**Kick-off: firefighting multirotor drone**

Our customer supplies rescue equipment to fire-engine builders, who will carry this drone on their own vehicles. Brigades need it for fires above the reach of their ladders. It flies to a window, blows dry powder in, comes back and is refilled. We plan 100 a year. It is a premium product: reliability comes before cost, but cost still counts.

**Work**
- Rated payload 60 kg, for powder or any other mission load.
- At least 20 kg of powder in one sortie, driven by nitrogen at 12 bar.
- The powder must leave at least 2.5 m ahead of the rotor tips, so that the aircraft stays off the facade.
- 12 minutes of hover with a full load of powder; 40 minutes for scouting with the powder equipment off.
- If one rotor drive fails while it carries powder, it must still come down under control.
- The crew needs a steerable zoom camera, a pilot's view and the distance to the wall.

**Fit**
- All rotor tips inside a 3.2 m circle, for take-off between parked vehicles.
- Stowed on a vehicle's slide-out deck: 2.0 m wide, 2.5 m long, 1.1 m high, propellers left on.
- The deck carries 135 kg, with the powder on board.
- Brigades fill at existing stations, whose heads take an M30 × 1.5 neck. An empty powder container must come off without tools.

**Environment**
- Outdoors, −20 to +55 °C, IP43.
- Hard landings of 5 g at the rated payload, without permanent bending.

Processes and suppliers are open. Tell me early which targets you can't reach.

## Design

## What the numbers ask for

My mass budget is 89 kg with batteries and empty tanks. I size the drives for 157 kg, which is 89 + 60 kg of payload + 8 kg of growth. With 24 kg of powder the aircraft weighs 113 kg, or 121 kg if the growth comes.

Three load cases govern:
- full thrust on an arm
- a 5 g landing at 157 kg
- 12 bar in the powder tanks

## Lift inside a 3.2 m circle

| Choice | Alternative | Why it loses |
|---|---|---|
| Four arms, two coaxial rotors each | Eight rotors in a ring | 914 mm propellers with 30 mm between tips need a 2.47 m hub circle, so 3.38 m over the tips |
| | Four single rotors | One failed drive leaves a corner without lift |
| Two tanks, 360 mm across | One tank of the same height and volume | About 509 mm across; in the middle it would reach 254 mm forward, but the camera's gimbal already begins at 194 mm |
| Telescopic lance | Fixed lance | Its nozzle must stand 3.6 m ahead of the centre; the deck is 2.5 m long |
| Arms fold down | Arms fold up | Lift would open the joint and load the latch |

The hub diagonal is 1,900 mm, which gives 2.81 m over the tips. The upper propellers are 36 × 12 in. The lower ones are 36 × 16 in, because they work in the upper ones' wake.

I estimate 330 N for an upper rotor and 300 N for a lower one, still to be tested. That makes 4 × 630 = 2,520 N, or 1.6 times the weight at 157 kg.

| Each rotor drive | Needed | Given |
|---|---|---|
| Torque, hover at 157 kg | about 9.1 N m | 10 N m rated |
| Torque, full speed | 17.5 N m | 18 N m peak |
| Thrust on the motor base | 330 N | designed for 380 N |

The motors are direct-drive outrunners, so there is no gearbox to maintain. Two 6002 bearings take thrust both ways, because the lower motors hang upside down.

## An arm that lift holds shut

The fold pin lies 14 mm below the arm's axis and the latch sits on top. Full thrust gives 630 N × 552 mm = 348 N m at the pin. It presses the upper faces together about 35 mm above the pin, so the pin carries about 10 kN. In double shear an 8 mm pin sees 99 MPa, so it is hardened steel in bonded bronze bushes. The sprung latch holds up only the arm's own weight, about 45 N m. In a 5 g landing that becomes 225 N m, or 225 / 0.051 = 4.4 kN at the latch, still to be tested.

The arm is a 50 × 46 mm carbon tube. At the hull block's mouth it sees 630 × 680 × 25 / 87,000 = 123 MPa.

The fold stops at 67°, where the lower motor lies just above the skid. The one-piece propellers are first turned square to the arm.

## Hull and landing gear

Two 3 mm plates, 78 mm apart, are joined by four corner blocks that hold the arms. Thin sheet walls close the gap; they carry the antennas, the mast and the cover's catches, but no arm. Skids and hoops are welded tube. At 5 g each foot takes 157 × 9.81 × 5 / 4 = 1,925 N, 92 mm from the hoop. That is 177 N m, or 94 MPa in the 30 × 4 mm skid.

## Powder from tank to window

Each tank holds about 24 litres, for 12 kg of powder and the gas above it. The steel wall is 2 mm. Hoop stress is 1.2 × 356 / (2 × 2) = 107 MPa, and the knuckle sees about 120 MPa. A relief valve opens at 15 bar.

A hanger slides into a rail under the floor, and a fork steadies the neck. One ball-lock pin secures each. Non-return valves keep one tank from blowing into the other.

Three nested carbon tubes form the lance, with two strokes of 1,355 mm. If the nozzle blocks, pressure pushes the middle tube out with 1.2 × π/4 × 23² = 499 N. The collars must therefore be clamped before a valve is opened; pistons stop the tubes from leaving. Switches must also keep both valves shut until both tubes are fully out, where no stroke is left; the moving one's lead has to be worked out.

## Pieces and processes at 100 a year

| Pieces | Material | Process and what it asks |
|---|---|---|
| Floor, deck | 7075-T6 | Laser-cut, flat |
| Hull walls, shelves | 5052-H32 | Laser-cut; folded where needed, 2 mm inside radius |
| Skids, hoops | 6061-T6 | Bent soft, aged, coped, welded; vent holes |
| Hinge sleeves | 7075-T6 | One profile for both, sawn and milled |
| Arm clamps, motor mounts | 6061-T6 | Slices of extrusion, so one constant section; then bored, milled and drilled |
| Motor base, bell | 6061-T6 | Turned, then drilled and milled |
| Motor shaft, fold pin | Stainless 420 | Turned, hardened, ground |
| Tank shells | S355 | Spun halves, welded at the equator |
| Cover | ASA | Vacuum-formed; draft, even wall |
| Cable hoods, lead guards | ASA | Moulded, 800 of each a year; 3° draft |
| Cable guides, busbar holder | PA12 | Sintered, no tool |
| Busbars | Copper | Laser-cut, tinned |

Bought parts include tubes, propellers, stators, speed controllers, ball valves, push-in fittings, camera gimbal, pilot's camera, lidar and radio.

## Power and leads

Four 53 V, 34 Ah packs hold 7.2 kWh. Their plugs are also the isolator. Every branch leaves the plus busbar through its own fuse. The battery sockets stand on the floor, so the deck lifts off with the leads in place.

Leads cross the fold up to 25 mm above the pin, so 67° takes 25 × 1.17 = 29 mm. An open coil in each arm gives 60 mm.

## Assembly and service

1. Weld the skid frame; bolt on the floor, blocks, rails and busbars.
2. Fit the electronics, walls, root tubes, lance and pipes.
3. Slide in the tested tanks; close the deck and hang the gimbal.
4. Build the arms complete, pin them on, and plug them in through the deck's hatches.
5. Fit propellers, batteries and cover.

To change a tank, the crew draws two pins, unplugs the valve, presses one pipe collet, swings the antenna up and slides the tank out sideways.

## Check against the brief

| Target | Verdict |
|---|---|
| 60 kg payload | To be tested; thrust 1.6 times weight, 9.1 of 10 N m in hover |
| 20 kg of powder | To be tested; 2 × 12 = 24 kg is on board, but the tanks' shallow bottoms may hold some back; if more than 4 kg stays in, they need steeper bottoms or a gas feed that loosens the powder |
| 12 bar | **Missed**: with a collar left open, pressure can shoot a lance tube out until the valve lock is worked out; the tanks are to be proof-tested, about 120 MPa in a 355 MPa shell, welds unproven |
| Outlet 2.5 m ahead of tips | Met: 2.9 m, with the lance pulled out by hand before take-off |
| 12 min with powder | To be tested; 80% of 7.2 kWh at 390 A × 53 V = 20.7 kW gives about 17 min |
| 40 min scouting | **Missed**: without the 15 kg of tanks, 20.7 × (82 / 121)^1.5 = 11.5 kW; 80% of 7.2 kWh gives about 30 min |
| One drive lost with powder | To be tested; an equal share of 297 N leaves that arm's 300 to 330 N little reserve for control, so the flight controller puts 200 N on it, 200 N on the counter-turning rotor of the opposite arm, and 394 N on each of the other two arms; those need 9.1 × 394 / 385 = 9.3 of 10 N m a drive, but a lower rotor pulling alone up to 17.5 × 200 / 300 = 11.7 N m, above rated torque, so its heating on the way down must be checked |
| Camera, pilot's view, wall distance | Met: zoom gimbal, pilot's camera, lidar |
| 3.2 m circle | Met: 2.81 m |
| 2.0 × 2.5 × 1.1 m stowed | Met: 1.75 × 2.23 × 0.98 m |
| 135 kg on the deck | Met: 113 kg budgeted, 121 kg with growth |
| M30 × 1.5 neck, no tools | Met; once the tank is off, a spanner takes the outlet out of its neck for filling |
| −20 to +55 °C, IP43 | **Missed** at +55 °C: the closed cover traps the packs' heat, and the size of its vents waits for the hot hover; the cold and IP43 are to be tested |
| 5 g landing | To be drop-tested; 94 MPa beside a weld in the skid leaves little margin, and a hoop without the cross tubes' help would see 1,925 N × 192 mm = 370 N m at its outer boss, or 236 MPa where welded 6061 yields at about 105 MPa; how much the cross tubes take off must be worked out, and if it is too little, the hoops need a thicker wall or ageing after welding |
| Premium cost | Not costed |

A fifth 7 kg pack would bring scouting to only about 33 minutes, so I keep four. Do 30 minutes suffice, or shall we work out larger propellers, with stronger motors and a new stowed size? With 60 kg on board, one lost drive can't be held level on equal shares of 385 N; shifted as above, 2 × 250 + 2 × 520 = 1,540 N can carry it only above rated torque: 9.1 × 520 / 385 = 12.3 N m a drive, and up to 17.5 × 250 / 300 = 14.6 N m for a lower rotor alone. How long the motors stand that has to be worked out, and the shift is also still to be tested. The cover has no vents, which keeps rain out but traps battery heat, so hot hover is the first test. The cover needs hooded vents that still meet IP43, sized from that test, and the packs' thermistors must call the aircraft down before the cells overheat. The battery plugs carry power only, so the thermistors' leads to the flight control board have to be worked out too.

## A lance that can shoot, packs that can overheat

The model that follows has neither the valve lock nor the packs' vents and thermistor leads yet. These hold up its release, and so do the hoops' strength, the powder's discharge, the load shift's test and your answer on the scouting time.

design.py (build123d, millimetres) builds the pieces and their assembly, and ends with product, the parts list, where each made piece names the folder of its shop programs. Its other words: bodies: what moves as one, the first standing still; joins: how the copies of a body hold; joints: a tree, each at 0 in the pose drawn; stops: copies that meet at the end of a range; springs: their two ends; cables: drawn only; order: each copy with the way it comes from, and how far; show: about six seconds of the product at work; yearly: how many are made in a year; spec: the ratings, loads, sizes and flows of such a product; drives: what moves each axis; tools: tool points with their payload; balances: it walks, flies, swims or balances. Part 1 of 5:

FILE: design.py
"""Eight-rotor firefighting drone: four folding arms with coaxial drive pods, twin powder tanks and a telescopic lance."""

import functools
import math

from build123d import *


# ---- Main sizes. The nose points to -y. An arm's own frame has x outward from the centre and z = 0 on its axis.
DIAGONAL = 1900
ARM_Z = 681
ARM_ANGLES = (225, 315, 45, 135)  # front left, front right, rear right, rear left
MOTOR_X = DIAGONAL / 2
POD_Z = 60  # pod axis above and below the arm axis
GLUE, PRINT_GLUE = 0.1, 0.4  # play on the diameter of a bonded seat, machined or sintered
CLEAR = {3: 3.4, 4: 4.5, 5: 5.5, 6: 6.6}
PITCH = {3: 0.5, 4: 0.7, 5: 0.8, 6: 1.0, 8: 1.25, 10: 1.0}
PILOT = 2.3  # for 2.9 tapping screws
DRAFT = 3

# ---- Skid frame
TUBE_D, COPE_D = 30, 30.25
SKID_WALL, HOOP_WALL, CROSS_WALL = 4, 3, 2
SKID_X, SKID_Z, SKID_STRAIGHT, SKID_TIP, SKID_RISE, SKID_BEND = 332, 29, 378, 130, 24, 100
SPLAY, HOOP_Y, HOOP_Z, HOOP_START = 7.5, 220, 624, 6
HOOP_BEND = 68
BOSS_D, BOSS_XS = 12, (-140, -50, 50, 140)
CROSS_D, CROSS_Y, CROSS_Z, CROSS_HALF = 22, 258, 32, 326
VENT_D = 4  # lets the welding gas out
FOOT_D, FOOT_BORE, FOOT_L, FOOT_Y = 58, 28.5, 70, 277
CAP_T = 4
BAR_D, BAR_BORE, UPPER_BAR_Z, LOWER_BAR_Z = 16, 14, 508, 245
CLAMP_R, CLAMP_H, CLAMP_TAB_T, CLAMP_PIVOT, CLAMP_EAR, CLAMP_GAP = 18, 16, 4, 24, -23, 0.5
SPARE_Z, SPARE_H, SPARE_SCREW_Z, SPARE_TAB_X = 316, 22, 5, 28
TONGUE_T, TONGUE_NOSE, END_D, END_SHOULDER, END_FLOOR, END_L, END_SCREW = 5, 5.5, 20, 8, 10, 34, 17
RAIL_X, TEE_D, TEE_L, TEE_FLOOR, TEE_REACH = 57, 21, 24, 9, 30

# ---- Hull and cover
HULL, FACE, HULL_H, PLATE_T, PANEL_T, PANEL_BEND, LEDGE = 230, 160, 78, 3, 2, 2, 3
FLOOR_TOP, DECK_TOP = ARM_Z - HULL_H / 2, ARM_Z + HULL_H / 2 + PLATE_T
TAB_XS, TAB_W, TAB_H, TAB_PLAY = (-95, 0, 95), 20, 2.8, 0.5
BLOCK_X, BLOCK_L, BLOCK_W, BLOCK_FLANGE, BLOCK_WALL = 180, 90, 58, 8, 3
BLOCK_HOLES = [(x, y) for x in (12, 78) for y in (-18, 18)]
BLOCK_SEAT, BLOCK_PEG_X, BLOCK_PEG_Z, BLOCK_SINK_D, BLOCK_GLUE_X = 80, 45, 33, 10, 28  # the tube stops on a shoulder, and a screw pegs it
BEAM, BEAM_OUT, BEAM_HALF = (30, 3), 10, 155  # angle: leg and wall; its corner lies outboard of the tank's axis
COVER_HALF, COVER_FACE, COVER_H, COVER_WALL, COVER_DRAFT, COVER_R, COVER_HOLE_D = 229, 159, 155, 2.5, 1.5, 5, 4
GASKET_W, GASKET_T, GASKET_PROUD, RIM_Z = 8, 2, 2, 1.4  # the rim squeezes the foam by 30%
NOSE_CREASE_Z, NOSE_TOP_Y, EAVE_Z, EAVE_TOP_X = 91, 158, 137, 218
HINGE_XS, HINGE_W, HINGE_SCREW_X, HINGE_AXIS_Y, HINGE_AXIS_Z, HINGE_LEAF_Z, HINGE_LEAF_T, COVER_OPEN = (-110, 110), 46, 15, -237, 5, 14, 3, 110
CATCH_PIVOT, CATCH_SCREW_X, CATCH_Z, KEEPER_Z, CATCH_OPEN = (242, 712), 7, 704, 12, 90
GRIP_X, GRIP_Z, GRIP_BAR, GRIP_ROOM = 48, 40, 10, 25  # on the cover's rear wall
ANTENNA_Y, ANTENNA_Z, ANTENNA_REACH, ANTENNA_L, ANTENNA_LEAN = -110, 654, 52, 162, 23
SMA_D, SMA_PITCH, SMA_L, SMA_NUT = 6.35, 0.706, 9, (8, 2)  # SMA bulkhead, 1/4-36
CLINCH_D, WASHER_T = 4.2, 0.5  # for M3
MAST_X, MAST_Y, MAST_Z, MAST_D, MAST_L = 244, 180, 705, 8, 250
MAST_SOCKET_D, MAST_FOOT_Y, MAST_FOOT_H, MAST_SCREW_Y, MAST_HOLE_Z, MAST_HOLE_D = 18, 138, 28, 9, 679, 6
PUCK_D, PUCK_H, PUCK_Z = 62, 17, 961

# ---- Batteries and electronics
PACK, PACK_GAP, MAT_T, TRAY_T, TRAY_H, TRAY_BEND, TRAY_CORNER = (168, 188, 112), 0.4, 6, 2, 22, 2, 34
PAD, PAD_SQUEEZE, PAD_AT = (3, 40, 12), 1, 85  # short foam pads on the tray's flanges take up the packs' tolerance
HANDLE = (100, 24, 6, 20)  # a pack's handle: length and height of the opening, thickness, width
PACK_Z = DECK_TOP + TRAY_T + MAT_T
POST_D, POST_L, POST_THREAD, HOLD_DOWN = 12, PACK[2] + MAT_T - 1.5, 14, (130, 110, 3)
SOCKETS, SOCKET, SOCKET_SCREW_Y, SOCKET_PLAY = [(x, y) for x in (-203, 203) for y in (-70, 70)], (14, 28), 20, 2
SOCKET_POST, SOCKET_FLANGE, SOCKET_TAIL = 70, 3, 19  # the sockets stand on the floor, so the deck lifts off with all leads in place
SOCKET_Z = FLOOR_TOP + SOCKET_POST
BUS_AF, BUS_T, PLUS_Z, MINUS_Z, HOLDER_D, HOLDER_FOOT_D, HOLDER_SCREW_R, MINUS_SCREW_R = 130, 2, 668, 700, 44, 64, 27, 16
TERMINAL_R, TERMINAL_STEP, TERMINAL_D = 52, 22.5, 5
BATTERY_LUG, CONTROLLER_LUG, REGULATOR_LUG = (9.5, 2, 28, 5.3), (10, 2, 28, 6.5), (5, 0.8, 18, 6.5)  # barrel, thickness, reach, eye
FUSE_W, FUSE_H, POWER_PLUG = 16, 8, (11, 26)
HATCH, HATCH_X, HATCH_Y = (110, 76, 8), 118, 138  # through tray and deck, to the boards, the units and the arms' plugs
FC_AT, FC_SIZE, FC_HOLES, DAMPER_H = (0, HATCH_Y), (96, 64), [(x, y) for x in (-43, 43) for y in (-27, 27)], 10
BOARD_T, BOARD_R = 1.6, 3
FC_CAN_PLUGS = [(side * (10 + 7 * k), -24) for side in (-1, 1) for k in range(4)]
FC_PLUGS = {"supply": (42, -10), "reserve": (-20, 27), "receiver": (42, 12), "link": (-42, -7), "radio": (-42, 15)}
DRIVER_PLUGS = {"supply": (19, 17), "link": (21, -9), "left valve": (-8.5, 29), "right valve": (8.5, 29), "payload": (-4, -28)}
DRIVER_AT, DRIVER_SIZE, DRIVER_HOLES, STANDOFF_H = (-HATCH_X, 0), (52, 72), [(x, y) for x in (-21.5, 21.5) for y in (-31.5, 31.5)], 8
RADIO_AT, RADIO, RADIO_EAR = (0, -HATCH_Y), (84, 56, 22), 48
REGULATORS_AT, REGULATOR, REGULATOR_EAR = [(HATCH_X, -25), (HATCH_X, 25)], (58, 40, 18), 34
VALVE_GLAND, SENSOR_GLAND, GLAND_D, GLAND_PITCH, GLAND_H, GLAND_NUT = (143, 92), (70, -196), 12, 1.5, 22, (15, 3)
GLANDS = [(side * x, y) for x, y in (VALVE_GLAND, SENSOR_GLAND) for side in (-1, 1)]

# ---- Arm, fold hinge and latch
ARM_D, ARM_BORE, ARM_END = 50, 46, 903
FOLD_X, FOLD_Z, FOLD = 398, -14, 67  # the folded arm stops with its lower motor 10 above the skid
SLEEVE_D, SLEEVE_L, SOCKET_L = 56, 101, 76
KNUCKLE_R, KNUCKLE_Y, EAR_Y, EAR_FACE, FORK_FLOOR, NOTCH_X, NOTCH_TOP, SLEEVE_FILLET = 9, 9.9, 11, 19, 9.4, 10.5, -1, 4.2
DUCT, DUCT_Z = (32, 22), 7
LINER_WALL, LINER_FLANGE, LINER_SET_BACK = 1.5, 2, 0.3
POWER_D, SIGNAL_D, GROMMET_T, GROMMET_POWER, GROMMET_SIGNAL = 7, 3, 6, (8, 6.5), 15  # leads, and where they pass the root's grommet
RIB_W, RIB_TOP, KEEL_W, KEEL_BOTTOM, KEEL_L, KEEL_SCREW, SLIT, SLIT_R, SLIT_Z, SLIT_L = 10, 44, 14, -37, 12, (6, -32.5), 2, 25, -46, 30
LOCK_X, GLUE_HOLE_X, GLUE_HOLE_D = 17, 58, 3  # from a sleeve's mouth
PIN_D, PIN_HEAD_D, PIN_HEAD_T, CLIP_D, CLIP_T, BUSH_D, BUSH_L, BUSH_FLANGE = 8, 12, 2.5, 6, 0.7, 10, 8.5, (15, 1)
BUSH_SEAT = BUSH_D + 0.03  # bonded, so that the 7075 knuckle bears no lasting tension
LATCH_X, LATCH_Z, LATCH_REACH, LATCH_W, LATCH_PIN, LATCH_OPEN = 368, 37, 44, 18, 5, 14
LATCH_SPRING_X, LATCH_SPRING_D, LATCH_SPRING_WIRE, LATCH_SPRING_FLOOR, LATCH_SPRING_TOP, LATCH_SPRING_FREE = -18, 6, 0.7, 28, 46, 23
LATCH_PIN_SEAT, LATCH_PIVOT_SEAT, LATCH_SPRING_SEAT = LATCH_PIN - 0.03, LATCH_PIN + 0.03, LATCH_SPRING_D + 0.5
LATCH_FORK = (-11, RIB_W + 0.4, 3.2)  # where it ends, width, corner radius
LEVER_SIDE = [(-36, 14, 1), (-36, 17, 1), (-18, 13, 20), (-3, 7, 8), (51, 7, 6), (51, -7, 6), (-7, -7, 6), (-7, 4, 3), (-12, 7.5, 3), (-23, 7.5, 8)]
INNER_CLAMP_X, INNER_CLAMP_L, OUTER_CLAMP_X, OUTER_CLAMP_L = 682, 50, 836, 67
RING_WALL, WEB_W, LUG_H, LUG_REACH, LUG_SCREW, CLAMP_FILLET, CLAMP_SCREW_INSET = 3, 20, 14, 10, 5.5, 4.5, 12
CROSS_BOLT_XS, PAD_H, PAD_Y = (850, 884), 10, 27
PEG_HOLE_D, CLAMP_HOLE_X, OUTER_PEG_ANGLE = 4.2, 34, -40  # a screw in each clamp pegs the arm's tube, and so sets the rotors upright
CHEEK_X, CHEEK_L, CHEEK_FACE, CHEEK_H = 905, 82, 17.5, 36
CAP_L, CAP_WALL, CAP_DRAFT, CAP_SIDE = 18, 2.5, 1, [(18.5, 10), (14.7, 22), (14.7, CHEEK_H)]

# ---- Drive pod. Its own frame lies on the pod tube's axis under the motor, with z toward the motor.
POD_D, POD_BORE, POD_FROM, POD_TO = 40, 36, -268, 55
WINDOW_X, WINDOW = -20, (26, 20, 5)  # cable way
MOUNT_FROM, MOUNT_TOP, MOUNT_W, MOUNT_T, MOUNT_NECK = -46, 33, 76, 7, 30
MOUNT_RIB_W, MOUNT_RIB_Z, BRACE_Z, BRACE_XS, MOUNT_LOCK_XS = 24, -38, -31, (-39, 0, 31), (-7, 13)
MOUNT_GLUE_X, CHANNEL_Z = 48, 24
MOUNT_GROOVES, GROOVE_W, GROOVE_Y, GROOVE_R, GROOVE_Z = (-26, 28), 1.5, 22.4, 26, 14  # their floor is a flatter arc than the ring, and runs out
ESC_X, ESC, ESC_WALL, ESC_ROOF, SADDLE_TOP, LID_T = -153, (122, 56, 34), 3, 8, 24, 2
ESC_LUGS, LUG_R, LUG_T = [(x, y) for x in (-28, 28) for y in (-33, 33)], 6, 6
FIN_PITCH, FIN_GAP, FIN_H, FIN_COUNT, ESC_PORT = 7, 3.2, 4, 16, (36, 20)
LID_GASKET_W, LID_GASKET_T, LID_GAP = 6, 2, 1.4  # the housing stands on its lugs, and its rim squeezes the foam by 30%
ESC_PLUG, ESC_PLUG_BODY, SUPPLY_PLUG_Z, MOTOR_PLUG_Z = (14, 28, 6), 8, 5.4, 14.6  # under the hood
SADDLE_L, SADDLE_TAPER, SADDLE_BOSS, SADDLE_EYE = 76, 20, (12, -28), (13, 22)
HOOD_FROM, HOOD_TO, HOOD_W, HOOD_WALL, HOOD_SCREW, HOOD_DRAIN = ESC_X + ESC[0] / 2, -66, 42, 2, (-79, 24.3), (8, 15.5, 20)  # drain: width, y, z
GUARD_FROM, GUARD_H, GUARD_WALL = HOOD_TO + 0.3, 8, 1.5
TUNNEL_TO, TUNNEL = -56, (19.4, 13.6)  # keeps the phase leads off the bell's rim
LENS_D, LENS_L, LENS_LAP, LENS_TAB, LAMP_D, PLUG_T = 48, 23, 6, (12, 14, 12), 39.6, 3
LENS_X = POD_TO + 0.3
POD_END = LENS_X + LENS_LAP

# ---- Motor. z = 0 on its mounting face
MOTOR_D, MOTOR_H, SKIRT_Z, BELL_BORE, BELL_ROOF_Z = 128, 50, 10, 123, 46
PILOT_D, PILOT_H, MOTOR_HOLES = 40, 2, [(x, y) for x in (-17.5, 17.5) for y in (-30.3, 30.3)]  # four M5 on a circle of 70
SHAFT_D, BEARING_D, BEARING_W, BEARING_RING, BEARING_ZS = 15, 32, 9, 20.4, (6, 28.5)  # 6002
STATOR_D, STATOR_BORE, STATOR_Z, STATOR_H, SLOTS, POLES, COIL_END = 112, 60, 15.5, 22, 36, 42, 4.5
RING_Z, RING_H, RING_BORE, MAGNET, AIR_GAP = 14, 25, 119, (3, 7), 0.5
BASE_T, BASE_VENTS, BASE_VENT_R, BASE_VENT_D, LEAD_W, LEAD_R = 9, 12, 50, 12, 22, 36
SEAM_Z, SEAM_W, SEAM_DEPTH = 14, 0.7, 0.3
NOTCHES, NOTCH_W, NOTCH_R, NOTCH_Z, BELL_VENTS, BELL_VENT_R, BELL_VENT_D = 16, 17, 54, 43.5, 8, 37, 16
HEAD_D, HEAD_T, HUB_D, ADAPTER_H, SPIGOT_D, SPIGOT_H, PROP_HUB_H, PROP_PCD, PROP_PLATE_T = 20, 3, 44, 10, 12, 6, 9, 32, 3
STATOR_TOP = STATOR_Z + STATOR_H
BASE_OUTSIDE = [(PILOT_D / 2 - 0.5, -PILOT_H), (PILOT_D / 2 - 0.02, 0.5 - PILOT_H), (PILOT_D / 2 - 0.02, 0), (42, 0), (61, 6), (61, BASE_T),
                (31.5, BASE_T), (31.5, STATOR_Z), (STATOR_BORE / 2 - 0.03, STATOR_Z), (STATOR_BORE / 2 - 0.03, STATOR_TOP - 0.5), (STATOR_BORE / 2 - 0.5, STATOR_TOP)]
SEAT_R = BEARING_D / 2 + 0.012  # H7, with retaining compound
BASE_INSIDE = [(BEARING_D / 2 + 0.5, STATOR_TOP), (SEAT_R, STATOR_TOP - 0.5), (SEAT_R, BEARING_ZS[1]), (14, BEARING_ZS[1]),
               (14, BEARING_ZS[0] + BEARING_W), (SEAT_R, BEARING_ZS[0] + BEARING_W), (SEAT_R, 0.5 - PILOT_H), (BEARING_D / 2 + 0.5, -PILOT_H)]
BELL_OUTSIDE = [(MOTOR_D / 2 - 0.5, SKIRT_Z), (MOTOR_D / 2, SKIRT_Z + 0.5), (MOTOR_D / 2, MOTOR_H - 1), (MOTOR_D / 2 - 1, MOTOR_H)]
BELL_BORE_LINE = [(SHAFT_D / 2 + 0.4, MOTOR_H), (SHAFT_D / 2 - 0.015, MOTOR_H - 0.4), (SHAFT_D / 2 - 0.015, STATOR_TOP)]
BELL_ROOM = [(9.5, STATOR_TOP), (9.5, 42.5), (HUB_D / 2, 42.5), (HUB_D / 2, BELL_ROOF_Z), (RING_BORE / 2, BELL_ROOF_Z), (RING_BORE / 2, RING_Z + RING_H),
             (BELL_BORE / 2, RING_Z + RING_H), (BELL_BORE / 2, SKIRT_Z + 0.5), (BELL_BORE / 2 + 0.5, SKIRT_Z)]
SHIM_D, SHIM_T = 21, 0.5  # DIN 988, picked so that the rotor has no end play
SPACER_D, SPACER_BORE, SPACER_L = 19, SHAFT_D + 0.25, BEARING_ZS[1] - BEARING_ZS[0] - BEARING_W  # between the inner rings
SHAFT_CLIP = (14.3, 1, 1.1)  # DIN 471 for 15: groove diameter, thickness, groove width
CLIP_Z = BEARING_ZS[0] - SHIM_T - SHAFT_CLIP[1]
SHAFT_Z = CLIP_Z - 2
SHAFT_OUTSIDE = [(SHAFT_D / 2 - 0.5, SHAFT_Z), (SHAFT_D / 2 + 0.005, SHAFT_Z + 0.8), (SHAFT_D / 2 + 0.005, MOTOR_H), (HEAD_D / 2 - 0.03, MOTOR_H),
                 (HEAD_D / 2 - 0.03, MOTOR_H + HEAD_T - 0.5), (HEAD_D / 2 - 0.5, MOTOR_H + HEAD_T)]
ADAPTER_OUTSIDE = [(HUB_D / 2 - 0.5, 0), (HUB_D / 2, 0.5), (HUB_D / 2, ADAPTER_H - 0.5), (HUB_D / 2 - 0.5, ADAPTER_H), (SPIGOT_D / 2 - 0.03, ADAPTER_H),
                   (SPIGOT_D / 2 - 0.03, ADAPTER_H + SPIGOT_H - 0.5), (SPIGOT_D / 2 - 0.5, ADAPTER_H + SPIGOT_H)]
ADAPTER_INSIDE = [(3, ADAPTER_H + SPIGOT_H), (3, HEAD_T + 0.5), (HEAD_D / 2, HEAD_T + 0.5), (HEAD_D / 2, 0.5), (HEAD_D / 2 + 0.5, 0)]
UPPER_PITCH, LOWER_PITCH = 12, 16  # inches; the lower propeller works in the upper one's wake, and is coarser
# 36 x 12 in: radius, chord, blade angle, thickness, height of the quarter chord
BLADE = [(18, 34, 0, 7, 0), (42, 40, 8, 7, 0), (80, 60, 20, 8, -1), (130, 80, 20, 8, -1), (180, 80, 15, 7, 0), (250, 68, 11, 5.5, 1),
         (330, 53, 8.5, 4, 1), (400, 38, 7, 3, 0), (440, 24, 6.5, 2.2, -1), (457, 10, 6, 1.4, -2)]

# ---- Tanks and plumbing. A tank's own frame lies in its middle.
TANK_X, TANK_Z, TANK_D, TANK_H, TANK_WALL, CROWN_R, KNUCKLE, TANK_FLAT, TANK_HOLE = 188, 399, 360, 300, 2, 300, 55, 50, 34.2
LUG_D, LUG_TOP, LUG_TONGUE, LUG_EYE_Z, LUG_END = 26, 26, 7.5, 36, 45
LUG_PORT_Z, LUG_VENT_D = 15, 6  # the relief valve's port, aft, and its way to the gas above the powder
LUG_OUTSIDE = [(16.5, -3), (17, -2.5), (17, 0), (20, 0), (20, 2), (LUG_D / 2, 5), (LUG_D / 2, LUG_END - 1), (LUG_D / 2 - 1, LUG_END)]
NECK_L, NECK_D, NECK_THREAD, NECK_PITCH, NECK_FLANGE = 19, 36, 30, 1.5, 2  # M30 x 1.5 extinguisher neck
NECK_OUTSIDE = [(16.5, -3), (17, -2.5), (17, 0), (21, 0), (21, NECK_FLANGE), (NECK_D / 2, NECK_FLANGE), (NECK_D / 2, NECK_L - 0.5), (NECK_D / 2 - 0.5, NECK_L)]
STEADY_T, STEADY_W, STEADY_BORE, STEADY_RAIL = 9, 28, BAR_D + 0.25, (TANK_X - RAIL_X, 0, LOWER_BAR_Z - TANK_Z + TANK_H / 2)
STEADY_GAP, STEADY_PRONG, STEADY_TIP, STEADY_PIN_D = NECK_D + 1, 7, -46, 5
STEADY_Z = STEADY_RAIL[2] - TEE_D / 2
STEADY_PIN_X, STEADY_PIN_Z, STEADY_PIN_L, PIN_PLAY = -(STEADY_GAP + STEADY_PIN_D) / 2, STEADY_Z + STEADY_T / 2, STEADY_GAP + 2 * STEADY_PRONG, 0.2
HANGER_W, HANGER_L, HANGER_HEAD, HANGER_SCREW_Y, HANGER_CROTCH, HANGER_R = 20, 46, 14, 31, 26, 9
# The hanger's head slides into a rail under the floor, against a stop, and a pin keeps it there
TRACK_XS, TRACK_W, TRACK_H, TRACK_SLOT, TRACK_LEAD_IN, HANGER_PLAY, HANGER_PIN_D = (-34, 18), 76, 20, 32, 3, 1, 6
HANGER_PIN_X, HANGER_PIN_Z = -(HANGER_W + HANGER_PIN_D + PIN_PLAY) / 2, -HANGER_PLAY - HANGER_HEAD / 2
LUG_PIN_Z = TANK_Z + TANK_H / 2 + LUG_EYE_Z
HANGER_EYE = LUG_PIN_Z - FLOOR_TOP + PLATE_T + HANGER_PLAY
SEAL_BORE, SEAL_CORD, SEAL_SEAT_D, SEAL_SEAT_L, RELIEF_D, RELIEF_L = 27.5, 2.5, 31.6, 3.2, 27.6, 3  # an O-ring in the outlet's thread relief, squeezed 20%
NECK_SEAT = [(SEAL_SEAT_D / 2 + 0.3, NECK_L), (SEAL_SEAT_D / 2, NECK_L - 0.6), (SEAL_SEAT_D / 2, NECK_L - SEAL_SEAT_L), (NECK_THREAD / 2, NECK_L - SEAL_SEAT_L)]
OUTLET_AF, OUTLET_H, OUTLET_BORE, G_HALF, G_PITCH, PORT_D, PORT_DEPTH, OUTLET_STUB = 36, 16, 14, 20.96, 1.814, 10, 7, 12  # G1/2 to the valve and M10 x 1 ports, with thread sealant
OUTLET_Z = TANK_Z - TANK_H / 2 - NECK_L
PORT_ANGLES = (0, 60)  # charge valve and gauge, which leave two flats free for the spanner
VALVE_PLUG_AT, VALVE_PLUG_H, VALVE_PLUG_REACH = (0, 52, 28), 9, 20
VALVE_Z, VALVE_L, BALL_D, FITTING_L, PIPE_Z, PIPE_D, PIPE_WALL, PUSH_IN = OUTLET_Z - OUTLET_H - 38, 76, 24, 40, 65, 16, 1.5, 14
CHECK_X, CHECK_L, PUSH_D, ELBOW_REACH, TEE_HALF = 94, 60, 20, 26, 26
COLLET_D = PIPE_D - 0.16  # the teeth of a push-in fitting bite into the pipe
PIPE_L = CHECK_X - CHECK_L / 2 - TEE_HALF + 2 * PUSH_IN

# ---- Lance. Its pieces lie along their own z, which points forward.
LANCE_Z, LANCE_REAR, LANCE_TRAVEL = 218, 240, 1355
STAGES = [(25, 23, 1500), (20, 18, 1437), (15, 13, 1437)]  # outside, bore, length
# A threaded ferrule is bonded on each stage; collars and nozzle unscrew from them, for cleaning and new O-rings
FERRULE_LAP, FERRULE_FLANGE, FERRULE_RELIEF, FERRULE_SHORT, FERRULE_THREADS, FERRULE_PITCH, CAP_LAP = 17, 3.5, 2, 3.5, (28, 24, 18), 1, 13
COLLAR_GUIDE, COLLAR_DS, CAP_THREAD_END = 20, (31, 27, 25), -1.8
COLLAR_BAND, COLLAR_LUG_W, COLLAR_LUG, COLLAR_SCREW, COLLAR_SLIT = 11, 14, 7.5, 3.5, 3
PISTON_L, PISTON_LAP, PISTON_GROOVE, ORING_CORD = 60, 45, (5, 2), 1.5
NOZZLE_L = 23
NOZZLE_OUTSIDE = [(12, -CAP_LAP), (12.5, 0.5 - CAP_LAP), (12.5, 4 - CAP_LAP), (10, NOZZLE_L - 1), (9, NOZZLE_L)]
NOZZLE_THROAT = 10
INLET_L, INLET_FLANGE, COUPLING_L = 24, 4, 34
INLET_OUTSIDE = [(PIPE_D / 2 - 0.5, -INLET_L), (PIPE_D / 2, 0.5 - INLET_L), (PIPE_D / 2, -INLET_FLANGE), (12.5, -INLET_FLANGE), (12.5, 0), (11.45, 0), (11.45, 14.5), (11, 15)]
INLET_INSIDE = [(6.5, 15), (6.5, -INLET_L)]
FEED_TURN_Y, FEED_BEND = 310, (LANCE_Z - PIPE_Z) / 2
LANCE_CLAMP_T, LANCE_CLAMP_W, LANCE_CLAMP_R, LANCE_LUG = 22, 14, 15.5, 26
LANCE_DROP = LANCE_Z - LOWER_BAR_Z
LANCE_SCREW_Z = LANCE_DROP - LANCE_LUG + 5
BAR_VENT_X, BAR_VENT_D = 105, 3

# ---- Camera and sensors
BAR_CLAMP_T, BAR_CLAMP_R, BAR_CLAMP_FOOT, BAR_CLAMP_SCREW_Y, BAR_CLAMP_XS = 8, 11, 11, 15, (-111, -71, -24, 24)
BAR_CLAMP_LUG, BAR_CLAMP_SLIT, BAR_CLAMP_SCREW_Z, BAR_CLAMP_FOOT_T = (11, 19), 3, 15, 5
SHELF_T, SHELF_Z = 2, UPPER_BAR_Z - BAR_CLAMP_FOOT
GIMBAL_Y, CAMERA_Z, YAW_TOP, YAW_SPLIT, YAW_BOTTOM = -292, 374, 486, 463, 442
DAMPERS, GIMBAL_DAMPER_H, GIMBAL_HOLES = [(x, y) for x in (-52, 52) for y in (-32, 32)], 24, [(x, y) for x in (-9, 9) for y in (-9, 9)]  # four M3
SENSOR_BOX, SENSOR_Y, SENSOR_SCREW_X = (82, 60, 46), -280, 32
PILOT_CAMERA, PILOT_X, PILOT_Y, PILOT_Z = (38, 34, 38), -91, -262, 472


# ---------------------------------------------------------------- shorthand for features
CUT, COMMON = Mode.SUBTRACT, Mode.INTERSECT
SIDE = Plane.XZ  # a sketch on it is drawn in x and z
END = Plane.YZ  # a sketch on it is drawn in y and z


def sin(degrees):
    return math.sin(math.radians(degrees))


def cos(degrees):
    return math.cos(math.radians(degrees))


def tan(degrees):
    return math.tan(math.radians(degrees))


def outline(corners, plane=Plane.XY):
    """A sketch through corners (u, v) or (u, v, radius)."""
    with BuildSketch(plane) as sketch:
        Polygon(*[c[:2] for c in corners], align=None)
        for corner in corners:
            if len(corner) > 2:
                fillet(sketch.vertices().sort_by_distance((*corner[:2], 0))[0], corner[2])
    return sketch.sketch


def turn(profile, mode=Mode.ADD):
    """Revolves (radius, z) corners about z."""
    revolve(outline(profile, SIDE), Axis.Z, mode=mode)


def block(xs, ys, zs, r=0, along=Axis.Z, mode=Mode.ADD):
    """A box between two values on each axis, its edges along one axis rounded by r."""
    box = Solid.make_box(*(abs(b - a) for a, b in (xs, ys, zs)), Plane((min(xs), min(ys), min(zs))))
    add(box.fillet(r, box.edges().filter_by(along)) if r else box, mode=mode)


def drafted(xs, ys, height, mode=Mode.ADD):
    """A box on z = 0 that narrows upward, to leave a mould."""
    extrude(outline([(xs[0], ys[0]), (xs[1], ys[0]), (xs[1], ys[1]), (xs[0], ys[1])]), height, taper=DRAFT, mode=mode)


def rod(start, end, d, mode=Mode.ADD):
    way = Vector(end) - Vector(start)
    add(Solid.make_cylinder(d / 2, way.length, Plane(start, z_dir=way)), mode=mode)


def bore(start, end, d):
    rod(start, end, d, CUT)


def blind_thread(at, way, d, depth):
    """A tapped hole, with its core drilled three pitches deeper."""
    bore(at, Vector(at) + Vector(way) * depth, d)
    bore(at, Vector(at) + Vector(way) * (depth + 3 * PITCH[d]), d - PITCH[d])


def both(size):
    return -size / 2, size / 2


def round_corners(sketch, points, r):
    fillet([sketch.vertices().sort_by_distance((*p, 0))[0] for p in points], r)


def ring(outside, inside, length, z=0):
    with BuildPart() as part:
        with BuildSketch(Plane.XY.offset(z)):
            Circle(outside / 2)
            Circle(inside / 2, mode=CUT)
        extrude(amount=length)
    return part.part


def tube_along_x(start, end, outside, inside, lead_in=0.5):
    r = outside / 2
    revolve(outline([(start, inside / 2), (end, inside / 2), (end, r - lead_in), (end - lead_in, r), (start + lead_in, r), (start, r - lead_in)]), Axis.X)


def bent_tube(corners, radius, d, wall):
    with BuildPart() as part:
        with BuildLine() as path:
            FilletPolyline(*corners, radius=radius)
        with BuildSketch(Plane(corners[0], z_dir=Vector(corners[1]) - Vector(corners[0]))):
            Circle(d / 2)
            Circle(d / 2 - wall, mode=CUT)
        sweep(path=path.line)
    return part.part


def octagon(half, face):
    return [(half, -face), (half, face), (face, half), (-face, half), (-half, face), (-half, -face), (-face, -half), (face, -half)]


def around(count, radius, start=0):
    return [(radius * cos(start + 360 * k / count), radius * sin(start + 360 * k / count)) for k in range(count)]


def leg_x(z):
    return SKID_X - (z - SKID_Z) * tan(SPLAY)


def bar_half(z):
    """From the middle to the pivot of a crossbar's end."""
    return leg_x(z + CLAMP_PIVOT * sin(SPLAY)) - CLAMP_PIVOT * cos(SPLAY)


# ---------------------------------------------------------------- standard parts
@functools.cache
def make_cap_screw(d, length):
    head, key = {3: (5.5, 2.5), 4: (7, 3), 5: (8.5, 4), 6: (10, 5)}[d]
    with BuildPart() as part:
        turn([(0, -length), (0.38 * d, -length), (d / 2, 0.12 * d - length), (d / 2, 0), (head / 2, 0), (head / 2, 0.9 * d), (0.45 * head, d), (0, d)])
        with BuildSketch(Plane.XY.offset(d)):
            RegularPolygon(key / 2, 6, major_radius=False)
        extrude(amount=-0.55 * d, mode=CUT)
    return part.part


@functools.cache
def make_button_screw(d, length):
    head, key = {3: (5.7, 2), 4: (7.6, 2.5), 5: (9.5, 3), 6: (10.5, 4)}[d]
    with BuildPart() as part:
        turn([(0, -length), (0.38 * d, -length), (d / 2, 0.12 * d - length), (d / 2, 0), (head / 2, 0), (head / 2, 0.08 * d), (0.45 * head, 0.22 * d), (0.62 * key, 0.55 * d), (0, 0.55 * d)])
        with BuildSketch(Plane.XY.offset(0.55 * d)):
            RegularPolygon(key / 2, 6, major_radius=False)
        extrude(amount=-0.35 * d, mode=CUT)
    return part.part


@functools.cache
def make_tapping_screw(length=9.5):
    with BuildPart() as part:
        turn([(0, -length), (0.3, -length), (1.45, 2.3 - length), (1.45, 0), (2.75, 0), (2.75, 1.4), (1.8, 2.4), (0, 2.4)])
    return part.part


def make_nut(d, af, height):
    with BuildPart() as part:
        with BuildSketch():
            RegularPolygon(af / 2, 6, major_radius=False)
            Circle(d / 2, mode=CUT)
        extrude(amount=height)
    return part.part


def make_lock_nut():
    with BuildPart() as part:
        add(make_nut(5, 8, 4.7))
        turn([(2.5, 4.7), (3.75, 4.7), (3.2, 6.2), (2.5, 6.2)])
    return part.part


def make_clinch_nut():
    with BuildPart() as part:
        turn([(1.5, -0.9), (CLINCH_D / 2, -0.9), (CLINCH_D / 2, 0), (3.15, 0), (3.15, 1.5), (1.5, 1.5)])
    return part.part


def make_clinch_stud(length):
    with BuildPart() as part:
        turn([(0, 0), (TERMINAL_D / 2, 0), (TERMINAL_D / 2, length - 0.6), (1.9, length), (0, length)])
    return part.part


def make_set_screw(d, length):
    with BuildPart() as part:
        turn([(0, -length), (0.38 * d, -length), (d / 2, 0.12 * d - length), (d / 2, 0), (0, 0)])
        with BuildSketch():
            RegularPolygon(d / 4, 6, major_radius=False)
        extrude(amount=-d / 2, mode=CUT)
    return part.part


def make_lock_pin(d, grip):
    """Ball-lock pin: its two balls stand out behind the work until the button is pressed."""
    r = d / 2 - 0.03
    with BuildPart() as part:
        turn([(0, -grip - 7), (r - 1, -grip - 7), (r, -grip - 5), (r, 0), (5.5, 0), (5.5, 14), (8, 16), (8, 19, 1), (3, 19), (3, 23, 1), (0, 23)])
        with Locations(*[(x, 0, -grip - 1.4) for x in both(d - 1.6)]):
            Sphere(1.3)
    return part.part


def make_gland():
    with BuildPart() as part:
        turn([(3.25, -8), (GLAND_D / 2, -8), (GLAND_D / 2, 5.5), (8.35, 5.5), (8.35, 16), (7.95, 17.1), (GLAND_D / 2, GLAND_H), (3.25, GLAND_H)])
        add(make_nut(GLAND_D - 1, 15, 3.5))
    return part.part


def make_dowel(d, length):
    with BuildPart() as part:
        turn([(0, 0), (d / 2 - 0.5, 0), (d / 2, 0.5), (d / 2, length - 0.5), (d / 2 - 0.5, length), (0, length)])
    return part.part


def make_e_clip():
    with BuildPart() as part:
        add(ring(2 * CLIP_D, CLIP_D, CLIP_T))
        block((0, CLIP_D), both(0.85 * CLIP_D), (0, CLIP_T), mode=CUT)
    return part.part


def make_bearing_ring(outer):
    with BuildPart() as part:
        if outer:
            r = BEARING_D / 2
            turn([(r - 2.7, 0), (r, 0, 0.3), (r, BEARING_W, 0.3), (r - 2.7, BEARING_W)])
            add(ring(BEARING_D - 5, BEARING_RING + 0.06, BEARING_W - 0.6, 0.3))
        else:
            add(ring(BEARING_RING, SHAFT_D, BEARING_W))
    return part.part


def make_o_ring(inside, cord=ORING_CORD):
    with BuildPart() as part:
        Torus((inside + cord) / 2, cord / 2)
    return part.part


# ---------------------------------------------------------------- skid frame
HOOP_PATH = [(-leg_x(SKID_Z + HOOP_START), 0, HOOP_START), (-leg_x(HOOP_Z), 0, HOOP_Z - SKID_Z), (leg_x(HOOP_Z), 0, HOOP_Z - SKID_Z), (leg_x(SKID_Z + HOOP_START), 0, HOOP_START)]
SKID_PATH = [(0, -SKID_STRAIGHT - SKID_TIP * cos(SKID_RISE), SKID_TIP * sin(SKID_RISE)), (0, -SKID_STRAIGHT, 0),
             (0, SKID_STRAIGHT, 0), (0, SKID_STRAIGHT + SKID_TIP * cos(SKID_RISE), SKID_TIP * sin(SKID_RISE))]


def make_hoop():
    """Two legs and their top tube in one bent piece; the ends are coped to the skids."""
    with BuildPart() as part:
        add(bent_tube(HOOP_PATH, HOOP_BEND, TUBE_D, HOOP_WALL))
        for x in both(2 * SKID_X):
            bore((x, -TUBE_D, 0), (x, TUBE_D, 0), COPE_D)
        for x in BOSS_XS:
            bore((x, 0, HOOP_Z - SKID_Z - TUBE_D), (x, 0, HOOP_Z - SKID_Z + TUBE_D), BOSS_D + GLUE)
    return part.part


def make_hoop_boss():
    with BuildPart() as part:
        turn([(3, 0), (BOSS_D / 2 - 0.5, 0), (BOSS_D / 2, 0.5), (BOSS_D / 2, TUBE_D - 0.5), (BOSS_D / 2 - 0.5, TUBE_D), (3, TUBE_D)])
    return part.part


def make_skid():
    with BuildPart() as part:
        add(bent_tube(SKID_PATH, SKID_BEND, TUBE_D, SKID_WALL))
        for y in both(2 * HOOP_Y):
            bore((0, y, 0), (0, y, TUBE_D), VENT_D)
    return part.part


def make_cross_tube():
    with BuildPart() as part:
        rod((-CROSS_HALF, 0, 0), (CROSS_HALF, 0, 0), CROSS_D)
        bore((-CROSS_HALF, 0, 0), (CROSS_HALF, 0, 0), CROSS_D - 2 * CROSS_WALL)
        for x in both(2 * SKID_X):
            bore((x, -CROSS_D, SKID_Z - CROSS_Z), (x, CROSS_D, SKID_Z - CROSS_Z), TUBE_D + GLUE)
        bore((0, 0, 0), (0, 0, -CROSS_D), VENT_D)
    return part.part


def make_skid_foot():
    with BuildPart() as part:
        add(ring(FOOT_D, FOOT_BORE, FOOT_L))
    return part.part


def make_skid_cap():
    with BuildPart() as part:
        plug = TUBE_D / 2 - SKID_WALL + 0.2
        turn([(0, CAP_T), (TUBE_D / 2, CAP_T, 3), (TUBE_D / 2, 0), (plug, 0), (plug, -13), (plug - 1, -15), (plug - 3, -15), (plug - 3, 0), (0, 0)])
    return part.part


def clamp_half(height, gap, reach):
    """Half of a leg clamp: the leg runs along z, the long tab points to +x, and the half lies at +y."""
    ear = CLAMP_EAR - 4
    with BuildPart() as part:
        with BuildSketch(Plane.XY.offset(-height / 2)) as plan:
            Circle(CLAMP_R)
            Polygon((0, 0), (reach, 0), (reach, gap + CLAMP_TAB_T), (0, gap + CLAMP_TAB_T), align=None)
            Polygon((0, 0), (0, CLAMP_GAP + CLAMP_TAB_T), (ear, CLAMP_GAP + CLAMP_TAB_T), (ear, 0), align=None)
            Polygon((0, gap), (0, CLAMP_GAP), (-50, CLAMP_GAP), (-50, -50), (50, -50), (50, gap), align=None, mode=CUT)
            round_corners(plan, [(CLAMP_R, gap + CLAMP_TAB_T), (-CLAMP_R, CLAMP_GAP + CLAMP_TAB_T)], 3.2)
            Circle(TUBE_D / 2, mode=CUT)
        extrude(amount=height)
    return part.part


def make_leg_clamp(tapped=True):
    with BuildPart() as part:
        add(clamp_half(CLAMP_H, TONGUE_T / 2, CLAMP_PIVOT + 6))
        for x, d in ((CLAMP_PIVOT, 4), (CLAMP_EAR, 3)):
            bore((x, 0, 0), (x, 8, 0), d if tapped else CLEAR[d])
    return part.part


def make_leg_clamp_cap():
    return make_leg_clamp(tapped=False)


def make_accessory_clamp():
    """Two of these, one turned over, make a clamp for other mission modules."""
    with BuildPart() as part:
        add(clamp_half(SPARE_H, TONGUE_T / 2, CLAMP_PIVOT + 10))
        for x in (SPARE_TAB_X, CLAMP_EAR):
            bore((x, 0, SPARE_SCREW_Z), (x, 8, SPARE_SCREW_Z), 3)
            bore((x, 0, -SPARE_SCREW_Z), (x, 8, -SPARE_SCREW_Z), CLEAR[3])
    return part.part


END_OUTSIDE = [(END_D / 2 - 0.5, -TONGUE_NOSE), (END_D / 2, 0.5 - TONGUE_NOSE), (END_D / 2, END_L - 0.5), (END_D / 2 - 0.5, END_L)]
END_INSIDE = [(BAR_D / 2 + 0.5, END_L), ((BAR_D + GLUE) / 2, END_L - 0.5), ((BAR_D + GLUE) / 2, END_FLOOR), (0, END_FLOOR)]


def make_bar_end():
    with BuildPart() as part:
        turn([(0, -TONGUE_NOSE), *END_OUTSIDE, *END_INSIDE])
        for side in (-1, 1):
            block(both(END_D), (side * TONGUE_T / 2, side * END_D), (-END_D, END_SHOULDER), mode=CUT)
        bore((0, -END_D, 0), (0, END_D, 0), CLEAR[4])
        bore((0, 0, END_SCREW), (0, -END_D, END_SCREW), 3)
    return part.part


def make_crossbar(z):
    half = bar_half(z) - END_FLOOR - 0.5
    with BuildPart() as part:
        tube_along_x(-half, half, BAR_D, BAR_BORE, 0.3)
        for x in both(2 * (bar_half(z) - END_SCREW)):
            bore((x, 0, 0), (x, -BAR_D, 0), CLEAR[3])
        if z == LOWER_BAR_Z:
            bore((BAR_VENT_X, -BAR_D, 0), (BAR_VENT_X, BAR_D, 0), BAR_VENT_D)
    return part.part


def make_rail_tee():
    with BuildPart() as part:
        rod((-TEE_L / 2, 0, 0), (TEE_L / 2, 0, 0), TEE_D)
        rod((0, 0, 0), (0, TEE_REACH, 0), TEE_D - 0.6)
        bore((-TEE_L, 0, 0), (TEE_L, 0, 0), BAR_D + PRINT_GLUE)
        bore((0, TEE_FLOOR + 1, 0), (0, TEE_REACH, 0), BAR_D + PRINT_GLUE)
    return part.part


def make_tank_steady():
    """A fork that keeps a tank's neck from swinging; the rail runs along y through its far end.

    With the pins of fork and hanger drawn, the valve unplugged, the elbow's collet pressed and the antenna swung up, the tank slides out sideways for refilling."""
    eye, side = STEADY_RAIL[0] - TEE_D / 2, STEADY_GAP / 2 + STEADY_PRONG
    half = [(STEADY_TIP, side, 3), (14, side, 20), (34, STEADY_W / 2, 20), (eye + TEE_D, STEADY_W / 2)]
    with BuildPart() as part:
        extrude(outline([(c[0], -c[1], *c[2:]) for c in half] + half[::-1], Plane.XY.offset(STEADY_Z)), STEADY_T)
        with BuildSketch(Plane.XY.offset(STEADY_Z)):
            SlotCenterPoint((STEADY_TIP, 0), (0, 0), STEADY_GAP)
        extrude(amount=STEADY_T, mode=CUT)
        block((eye, eye + TEE_D), both(STEADY_W), (STEADY_Z, STEADY_Z + TEE_D))
        bore(Vector(STEADY_RAIL) - (0, STEADY_W, 0), Vector(STEADY_RAIL) + (0, STEADY_W, 0), STEADY_BORE)
        bore((STEADY_PIN_X, -side, STEADY_PIN_Z), (STEADY_PIN_X, side, STEADY_PIN_Z), STEADY_PIN_D + PIN_PLAY)
    return part.part


def make_lance_clamp():
    """Bonded on a crossbar along x; the lance runs along y below it."""
    drop = LANCE_DROP
    with BuildPart() as part:
        with BuildSketch(SIDE) as front:
            with Locations((0, drop)):
                Circle(LANCE_CLAMP_R)
            Polygon((-LANCE_CLAMP_W / 2, drop - LANCE_LUG), (LANCE_CLAMP_W / 2, drop - LANCE_LUG), (LANCE_CLAMP_W / 2, LANCE_CLAMP_T / 2), (-LANCE_CLAMP_W / 2, LANCE_CLAMP_T / 2), align=None)
            round_corners(front, [(x, drop + z) for x in both(LANCE_CLAMP_W) for z in (-13.8, 13.8)], 3.2)
            with Locations((0, drop)):
                Circle(STAGES[0][0] / 2, mode=CUT)
        extrude(amount=LANCE_CLAMP_T / 2, both=True)
        block(both(SLIT), both(LANCE_CLAMP_T), (drop - LANCE_LUG, drop), mode=CUT)
        bore((-LANCE_CLAMP_W, 0, 0), (LANCE_CLAMP_W, 0, 0), BAR_D + GLUE)
        bore((0, -LANCE_CLAMP_T, 0), (0, LANCE_CLAMP_T, 0), GLUE_HOLE_D)
        bore((0, 0, LANCE_SCREW_Z), (LANCE_CLAMP_W, 0, LANCE_SCREW_Z), CLEAR[4])
        bore((0, 0, LANCE_SCREW_Z), (-LANCE_CLAMP_W, 0, LANCE_SCREW_Z), 4)
    return part.part


# ---------------------------------------------------------------- hull and cover
ARMS = [Pos(0, 0, ARM_Z) * Rot(0, 0, angle) for angle in ARM_ANGLES]
BLOCK_SCREWS = [tuple((arm * Pos(BLOCK_X + x, y)).position)[:2] for arm in ARMS for x, y in BLOCK_HOLES]
TRAY_SCREWS = [p for p in BLOCK_SCREWS if abs(p[0]) + abs(p[1]) < 2 * FACE]
HINGE_SCREWS = [(x + dx, HINGE_AXIS_Y) for x in HINGE_XS for dx in (-HINGE_SCREW_X, HINGE_SCREW_X)]
HOOP_SCREWS = [(x, y) for y in (-HOOP_Y, HOOP_Y) for x in BOSS_XS]
HANGER_SCREWS = [(x, y) for x in (-TANK_X, TANK_X) for y in (-HANGER_SCREW_Y, HANGER_SCREW_Y)]
FC_POSTS = [(FC_AT[0] + x, FC_AT[1] + y) for x, y in FC_HOLES]
DRIVER_POSTS = [(DRIVER_AT[0] + x, DRIVER_AT[1] + y) for x, y in DRIVER_HOLES]
UNIT_SCREWS = [(RADIO_AT[0] + dx, RADIO_AT[1]) for dx in both(2 * RADIO_EAR)] + [(x + dx, y) for x, y in REGULATORS_AT for dx in both(2 * REGULATOR_EAR)]
SOCKET_SCREWS = [(x, y + dy) for x, y in SOCKETS for dy in both(2 * SOCKET_SCREW_Y)]
FLOOR_THREADS = FC_POSTS + DRIVER_POSTS + UNIT_SCREWS + SOCKET_SCREWS
HOLDER_SCREWS, PLUS_SCREWS, MINUS_SCREWS = around(3, HOLDER_SCREW_R, 30), around(2, HOLDER_SCREW_R), around(2, MINUS_SCREW_R)


def hull_plate(holes, extra=()):
    with BuildSketch() as plan:
        Polygon(*octagon(HULL + LEDGE, FACE + LEDGE * tan(22.5)), align=None)
        for corners in extra:
            Polygon(*corners, align=None)
        fillet(plan.vertices(), 2)
        for angle in range(0, 360, 90):
            with Locations(*[Rot(0, 0, angle) * Pos(x, HULL - PANEL_T / 2) for x in TAB_XS]):
                Rectangle(TAB_W + TAB_PLAY, PANEL_T + TAB_PLAY, mode=CUT)
        for points, d in holes:
            with Locations(*points):
                Circle(d / 2, mode=CUT)
    return plan.sketch


def hatches():
    with BuildSketch() as plan:
        with Locations((0, -HATCH_Y), (0, HATCH_Y)):
            RectangleRounded(*HATCH)
        with Locations((-HATCH_X, 0), (HATCH_X, 0)):
            RectangleRounded(*HATCH, rotation=90)
    return plan.sketch


def make_floor():
    with BuildPart() as part:
        extrude(hull_plate([(BLOCK_SCREWS + HOOP_SCREWS + HANGER_SCREWS, CLEAR[6]), (HOLDER_SCREWS, CLEAR[3]), (GLANDS, GLAND_D + 0.4), (FLOOR_THREADS, 3)]), PLATE_T)
    return part.part


def make_floor_beam():
    """An angle along x that carries a tank's rail to the two root blocks beside it; its ends are mitred to them"""
    leg, wall = BEAM
    with BuildPart() as part:
        extrude(outline([(0, 0), (leg, 0), (leg, wall), (wall, wall), (wall, leg), (0, leg)], END), BEAM_HALF, both=True)
        extrude(outline([(-BEAM_HALF, 0), (BEAM_HALF, 0), (BEAM_HALF - leg, leg), (leg - BEAM_HALF, leg)]), leg, mode=COMMON)
        for x in both(2 * HANGER_SCREW_Y):
            bore((x, BEAM_OUT, 0), (x, BEAM_OUT, wall), CLEAR[6])
    return part.part


def make_deck():
    edge = HINGE_AXIS_Y - HINGE_AXIS_Z / tan(COVER_OPEN - COVER_DRAFT - 90)  # the open cover's hinge leaves lie on the ears' edges
    ears = [[(x - HINGE_W / 2 - 1, edge), (x + HINGE_W / 2 + 1, edge), (x + HINGE_W / 2 + 1, -HULL), (x - HINGE_W / 2 - 1, -HULL)] for x in HINGE_XS]
    with BuildPart() as part:
        extrude(hull_plate([(BLOCK_SCREWS + [(0, 0)], CLEAR[6]), (HINGE_SCREWS, CLEAR[3])], ears), PLATE_T)
        with BuildSketch():
            with Locations(*SOCKETS):
                RectangleRounded(SOCKET[0] + SOCKET_PLAY, SOCKET[1] + SOCKET_PLAY, 3)
            add(hatches())
        extrude(amount=PLATE_T, mode=CUT)
    return part.part


WING_L = (HULL - FACE) / cos(45)
SIDE_PANEL_HALF, PANEL_HOLE_D = FACE - 2, ARM_D + 1.5

CATCH_HOLES = [(x, CATCH_Z - ARM_Z) for x in both(2 * CATCH_SCREW_X)]


def make_end_panel():
    """Front or rear wall with both corner faces, drawn as the front one about the hull's middle."""
    inset, t = PANEL_T * tan(22.5), PANEL_T * cos(45)
    outer, inner = PANEL_BEND + PANEL_T, PANEL_BEND
    with BuildPart() as part:
        extrude(outline([(-HULL, -FACE), (-FACE, -HULL, outer), (FACE, -HULL, outer), (HULL, -FACE), (HULL - t, t - FACE),
                         (FACE - inset, PANEL_T - HULL, inner), (inset - FACE, PANEL_T - HULL, inner), (t - HULL, t - FACE)]), HULL_H / 2, both=True)
        for x in TAB_XS:
            block((x - TAB_W / 2, x + TAB_W / 2), (-HULL, PANEL_T - HULL), both(HULL_H + 2 * TAB_H))
        for x in both(2 * HULL):
            bore((0, 0, 0), (x, -HULL, 0), PANEL_HOLE_D)
    return part.part


def make_side_panel(mast=False):
    """Flat: its x is the aircraft's y, its y points up."""
    with BuildPart() as part:
        with BuildSketch():
            Rectangle(2 * SIDE_PANEL_HALF, HULL_H)
            with Locations(*[(x, 0) for x in TAB_XS]):
                Rectangle(TAB_W, HULL_H + 2 * TAB_H)
            with Locations((ANTENNA_Y, ANTENNA_Z - ARM_Z)):
                Circle(CLEAR[6] / 2, mode=CUT)
            with Locations(*CATCH_HOLES):
                Circle(CLINCH_D / 2, mode=CUT)
            if mast:
                with Locations(*[(MAST_FOOT_Y + x, MAST_Z - ARM_Z) for x in both(2 * MAST_SCREW_Y)]):
                    Circle(CLEAR[3] / 2, mode=CUT)
                with Locations((MAST_FOOT_Y, MAST_HOLE_Z - ARM_Z)):
                    Circle(MAST_HOLE_D / 2, mode=CUT)
        extrude(amount=PANEL_T)
    return part.part


def make_mast_panel():
    return make_side_panel(mast=True)


def block_section():
    with BuildSketch(END) as section:
        RectangleRounded(BLOCK_W, HULL_H, 2)
        with BuildSketch(mode=CUT) as voids:
            Rectangle(BLOCK_W - 2 * BLOCK_WALL, HULL_H - 2 * BLOCK_FLANGE)
            Circle(ARM_D / 2 + BLOCK_WALL + 1, mode=CUT)
            Rectangle(12, HULL_H, mode=CUT)
            fillet(voids.vertices(), 1)
        Circle(ARM_BORE / 2, mode=CUT)
    return section.sketch


def make_root_block():
    """Joins floor and deck and holds an arm's root tube"""
    with BuildPart() as part:
        extrude(block_section(), BLOCK_L)
        with Locations(Plane((BLOCK_L, 0, 0), z_dir=(1, 0, 0))):
            CounterSinkHole(ARM_D / 2 + GLUE, ARM_D / 2 + GLUE + 1, BLOCK_SEAT, 90)
        bore((BLOCK_GLUE_X, 0, 0), (BLOCK_GLUE_X, 0, HULL_H), GLUE_HOLE_D)
        bore((BLOCK_PEG_X, 0, 0), (BLOCK_PEG_X, 0, HULL_H), 5)
        bore((BLOCK_PEG_X, 0, BLOCK_PEG_Z), (BLOCK_PEG_X, 0, HULL_H), BLOCK_SINK_D)
        for x, y in BLOCK_HOLES:
            for side in (-1, 1):
                bore((x, y, side * HULL_H / 2), (x, y, side * (HULL_H / 2 - BLOCK_FLANGE - 1)), 6)
    return part.part


GROMMET_HOLES = [(y, z, POWER_D) for y in both(2 * GROMMET_POWER[0]) for z in both(2 * GROMMET_POWER[1])] + [(0, z, SIGNAL_D) for z in both(2 * GROMMET_SIGNAL)]


def make_root_grommet():
    """Grips an arm's leads in the root block, so that folding pulls on no plug; each lead goes in through a slit"""
    with BuildPart() as part:
        with BuildSketch():
            Circle(ARM_BORE / 2 + 0.4)
            for x, y, d in GROMMET_HOLES:
                with Locations(Pos(x, y) * Rot(0, 0, math.degrees(math.atan2(y, x)))):
                    Circle(d / 2, mode=CUT)
                    Rectangle(ARM_BORE, 0.6, align=(Align.MIN, Align.CENTER), mode=CUT)
        extrude(amount=GROMMET_T)
    return part.part


def cover_body(inset, below=0):
    """The cover's outside, or with inset the room in it, run on below the rim."""
    def plan(z):
        lean = inset / cos(COVER_DRAFT) + z * tan(COVER_DRAFT)
        return outline(octagon(COVER_HALF - lean, COVER_FACE - lean * tan(22.5)), Plane.XY.offset(z))

    with BuildPart() as part:
        loft([plan(-below), plan(COVER_H - inset)], ruled=True)
        for angle, z, top in ((0, EAVE_Z, EAVE_TOP_X), (180, EAVE_Z, EAVE_TOP_X), (90, NOSE_CREASE_Z, NOSE_TOP_Y), (270, NOSE_CREASE_Z, NOSE_TOP_Y)):
            crease = COVER_HALF - z * tan(COVER_DRAFT)
            facet = Plane((crease, 0, z), z_dir=(COVER_H - z, 0, crease - top)).offset(-inset)
            split(bisect_by=Plane(Rot(0, 0, angle) * facet.location), keep=Keep.BOTTOM)
        fillet([e for e in part.edges() if e.center().Z > 1 - below], COVER_R - inset)
    return part.part


FRONT_WALL = Pos(0, -COVER_HALF, 0) * Rot(-COVER_DRAFT, 0, 0)  # on the cover's outside: x along the wall, y inward, z up it
SIDE_WALLS = [Rot(0, 0, angle) * FRONT_WALL for angle in (90, 270)]
REAR_WALL = Rot(0, 0, 180) * FRONT_WALL
COVER_SCREWS = [*[FRONT_WALL * Pos(x, 0, HINGE_LEAF_Z) for x, _ in HINGE_SCREWS], *[wall * Pos(x, 0, KEEPER_Z) for wall in SIDE_WALLS for x in both(2 * CATCH_SCREW_X)],
                *[REAR_WALL * Pos(x, 0, GRIP_Z) for x in both(2 * GRIP_X)]]


def make_cover():
    with BuildPart() as part:
        add(cover_body(0, below=-RIM_Z))
        add(cover_body(COVER_WALL, below=2), mode=CUT)
        for place in COVER_SCREWS:
            bore((place * Pos(0, -2, 0)).position, (place * Pos(0, 2 * COVER_WALL, 0)).position, COVER_HOLE_D)
    return part.part


def bow(length, room, bar, plane):
    """A handle's outline, standing on v = 0 round an opening."""
    u = length / 2
    return outline([(u, 0), (u + bar, 0), (u + bar, room + bar, bar + 5), (-u - bar, room + bar, bar + 5), (-u - bar, 0), (-u, 0), (-u, room, 5), (u, room, 5)], plane)


def make_cover_grip():
    """Bought bow handle, drawn on the cover's wall."""
    with BuildPart() as part:
        extrude(bow(2 * GRIP_X - GRIP_BAR, GRIP_ROOM, GRIP_BAR, Plane((0, 0, GRIP_Z), x_dir=(1, 0, 0), z_dir=(0, 0, -1))), GRIP_BAR / 2, both=True)
        for x in both(2 * GRIP_X):
            bore((x, 0, GRIP_Z), (x, -6, GRIP_Z), 3)
    return part.part


def make_cover_gasket():
    """Foam tape on the deck under the cover's rim; it also closes the slots of the panels' tabs"""
    with BuildPart() as part:
        for proud, mode in ((GASKET_PROUD, Mode.ADD), (GASKET_PROUD - GASKET_W, CUT)):
            extrude(outline(octagon(COVER_HALF + proud, COVER_FACE + proud * tan(22.5))), GASKET_T, mode=mode)
    return part.part


def make_hinge_base():
    """Bought friction hinge, about its own axis."""
    with BuildPart() as part:
        for side in (-1, 1):
            block((side * 8.1, side * HINGE_W / 2), both(10), (-HINGE_AXIS_Z, 0))
            rod((side * 8.1, 0, 0), (side * HINGE_W / 2, 0, 0), 10)
            bore((side * HINGE_SCREW_X, 0, -HINGE_AXIS_Z), (side * HINGE_SCREW_X, 0, 2), 3)
        rod((-9, 0, 0), (9, 0, 0), 4)
    return part.part


def make_hinge_leaf():
    """Drawn on the cover's wall."""
    axis = (FRONT_WALL.inverse() * Pos(0, HINGE_AXIS_Y, HINGE_AXIS_Z)).position
    with BuildPart() as part:
        block(both(HINGE_W), (-HINGE_LEAF_T, 0), (10.5, 19), 2, Axis.Y)
        block(both(16), (axis.Y, 0), (2, 22))
        rod((-8, axis.Y, axis.Z), (8, axis.Y, axis.Z), 9)
        block(both(10), (axis.Y, -4), (13, 16), mode=CUT)
        bore((-9, axis.Y, axis.Z), (9, axis.Y, axis.Z), 4)
        for x in both(2 * HINGE_SCREW_X):
            bore((x, -HINGE_LEAF_T, HINGE_LEAF_Z), (x, 0, HINGE_LEAF_Z), 3)
    return part.part
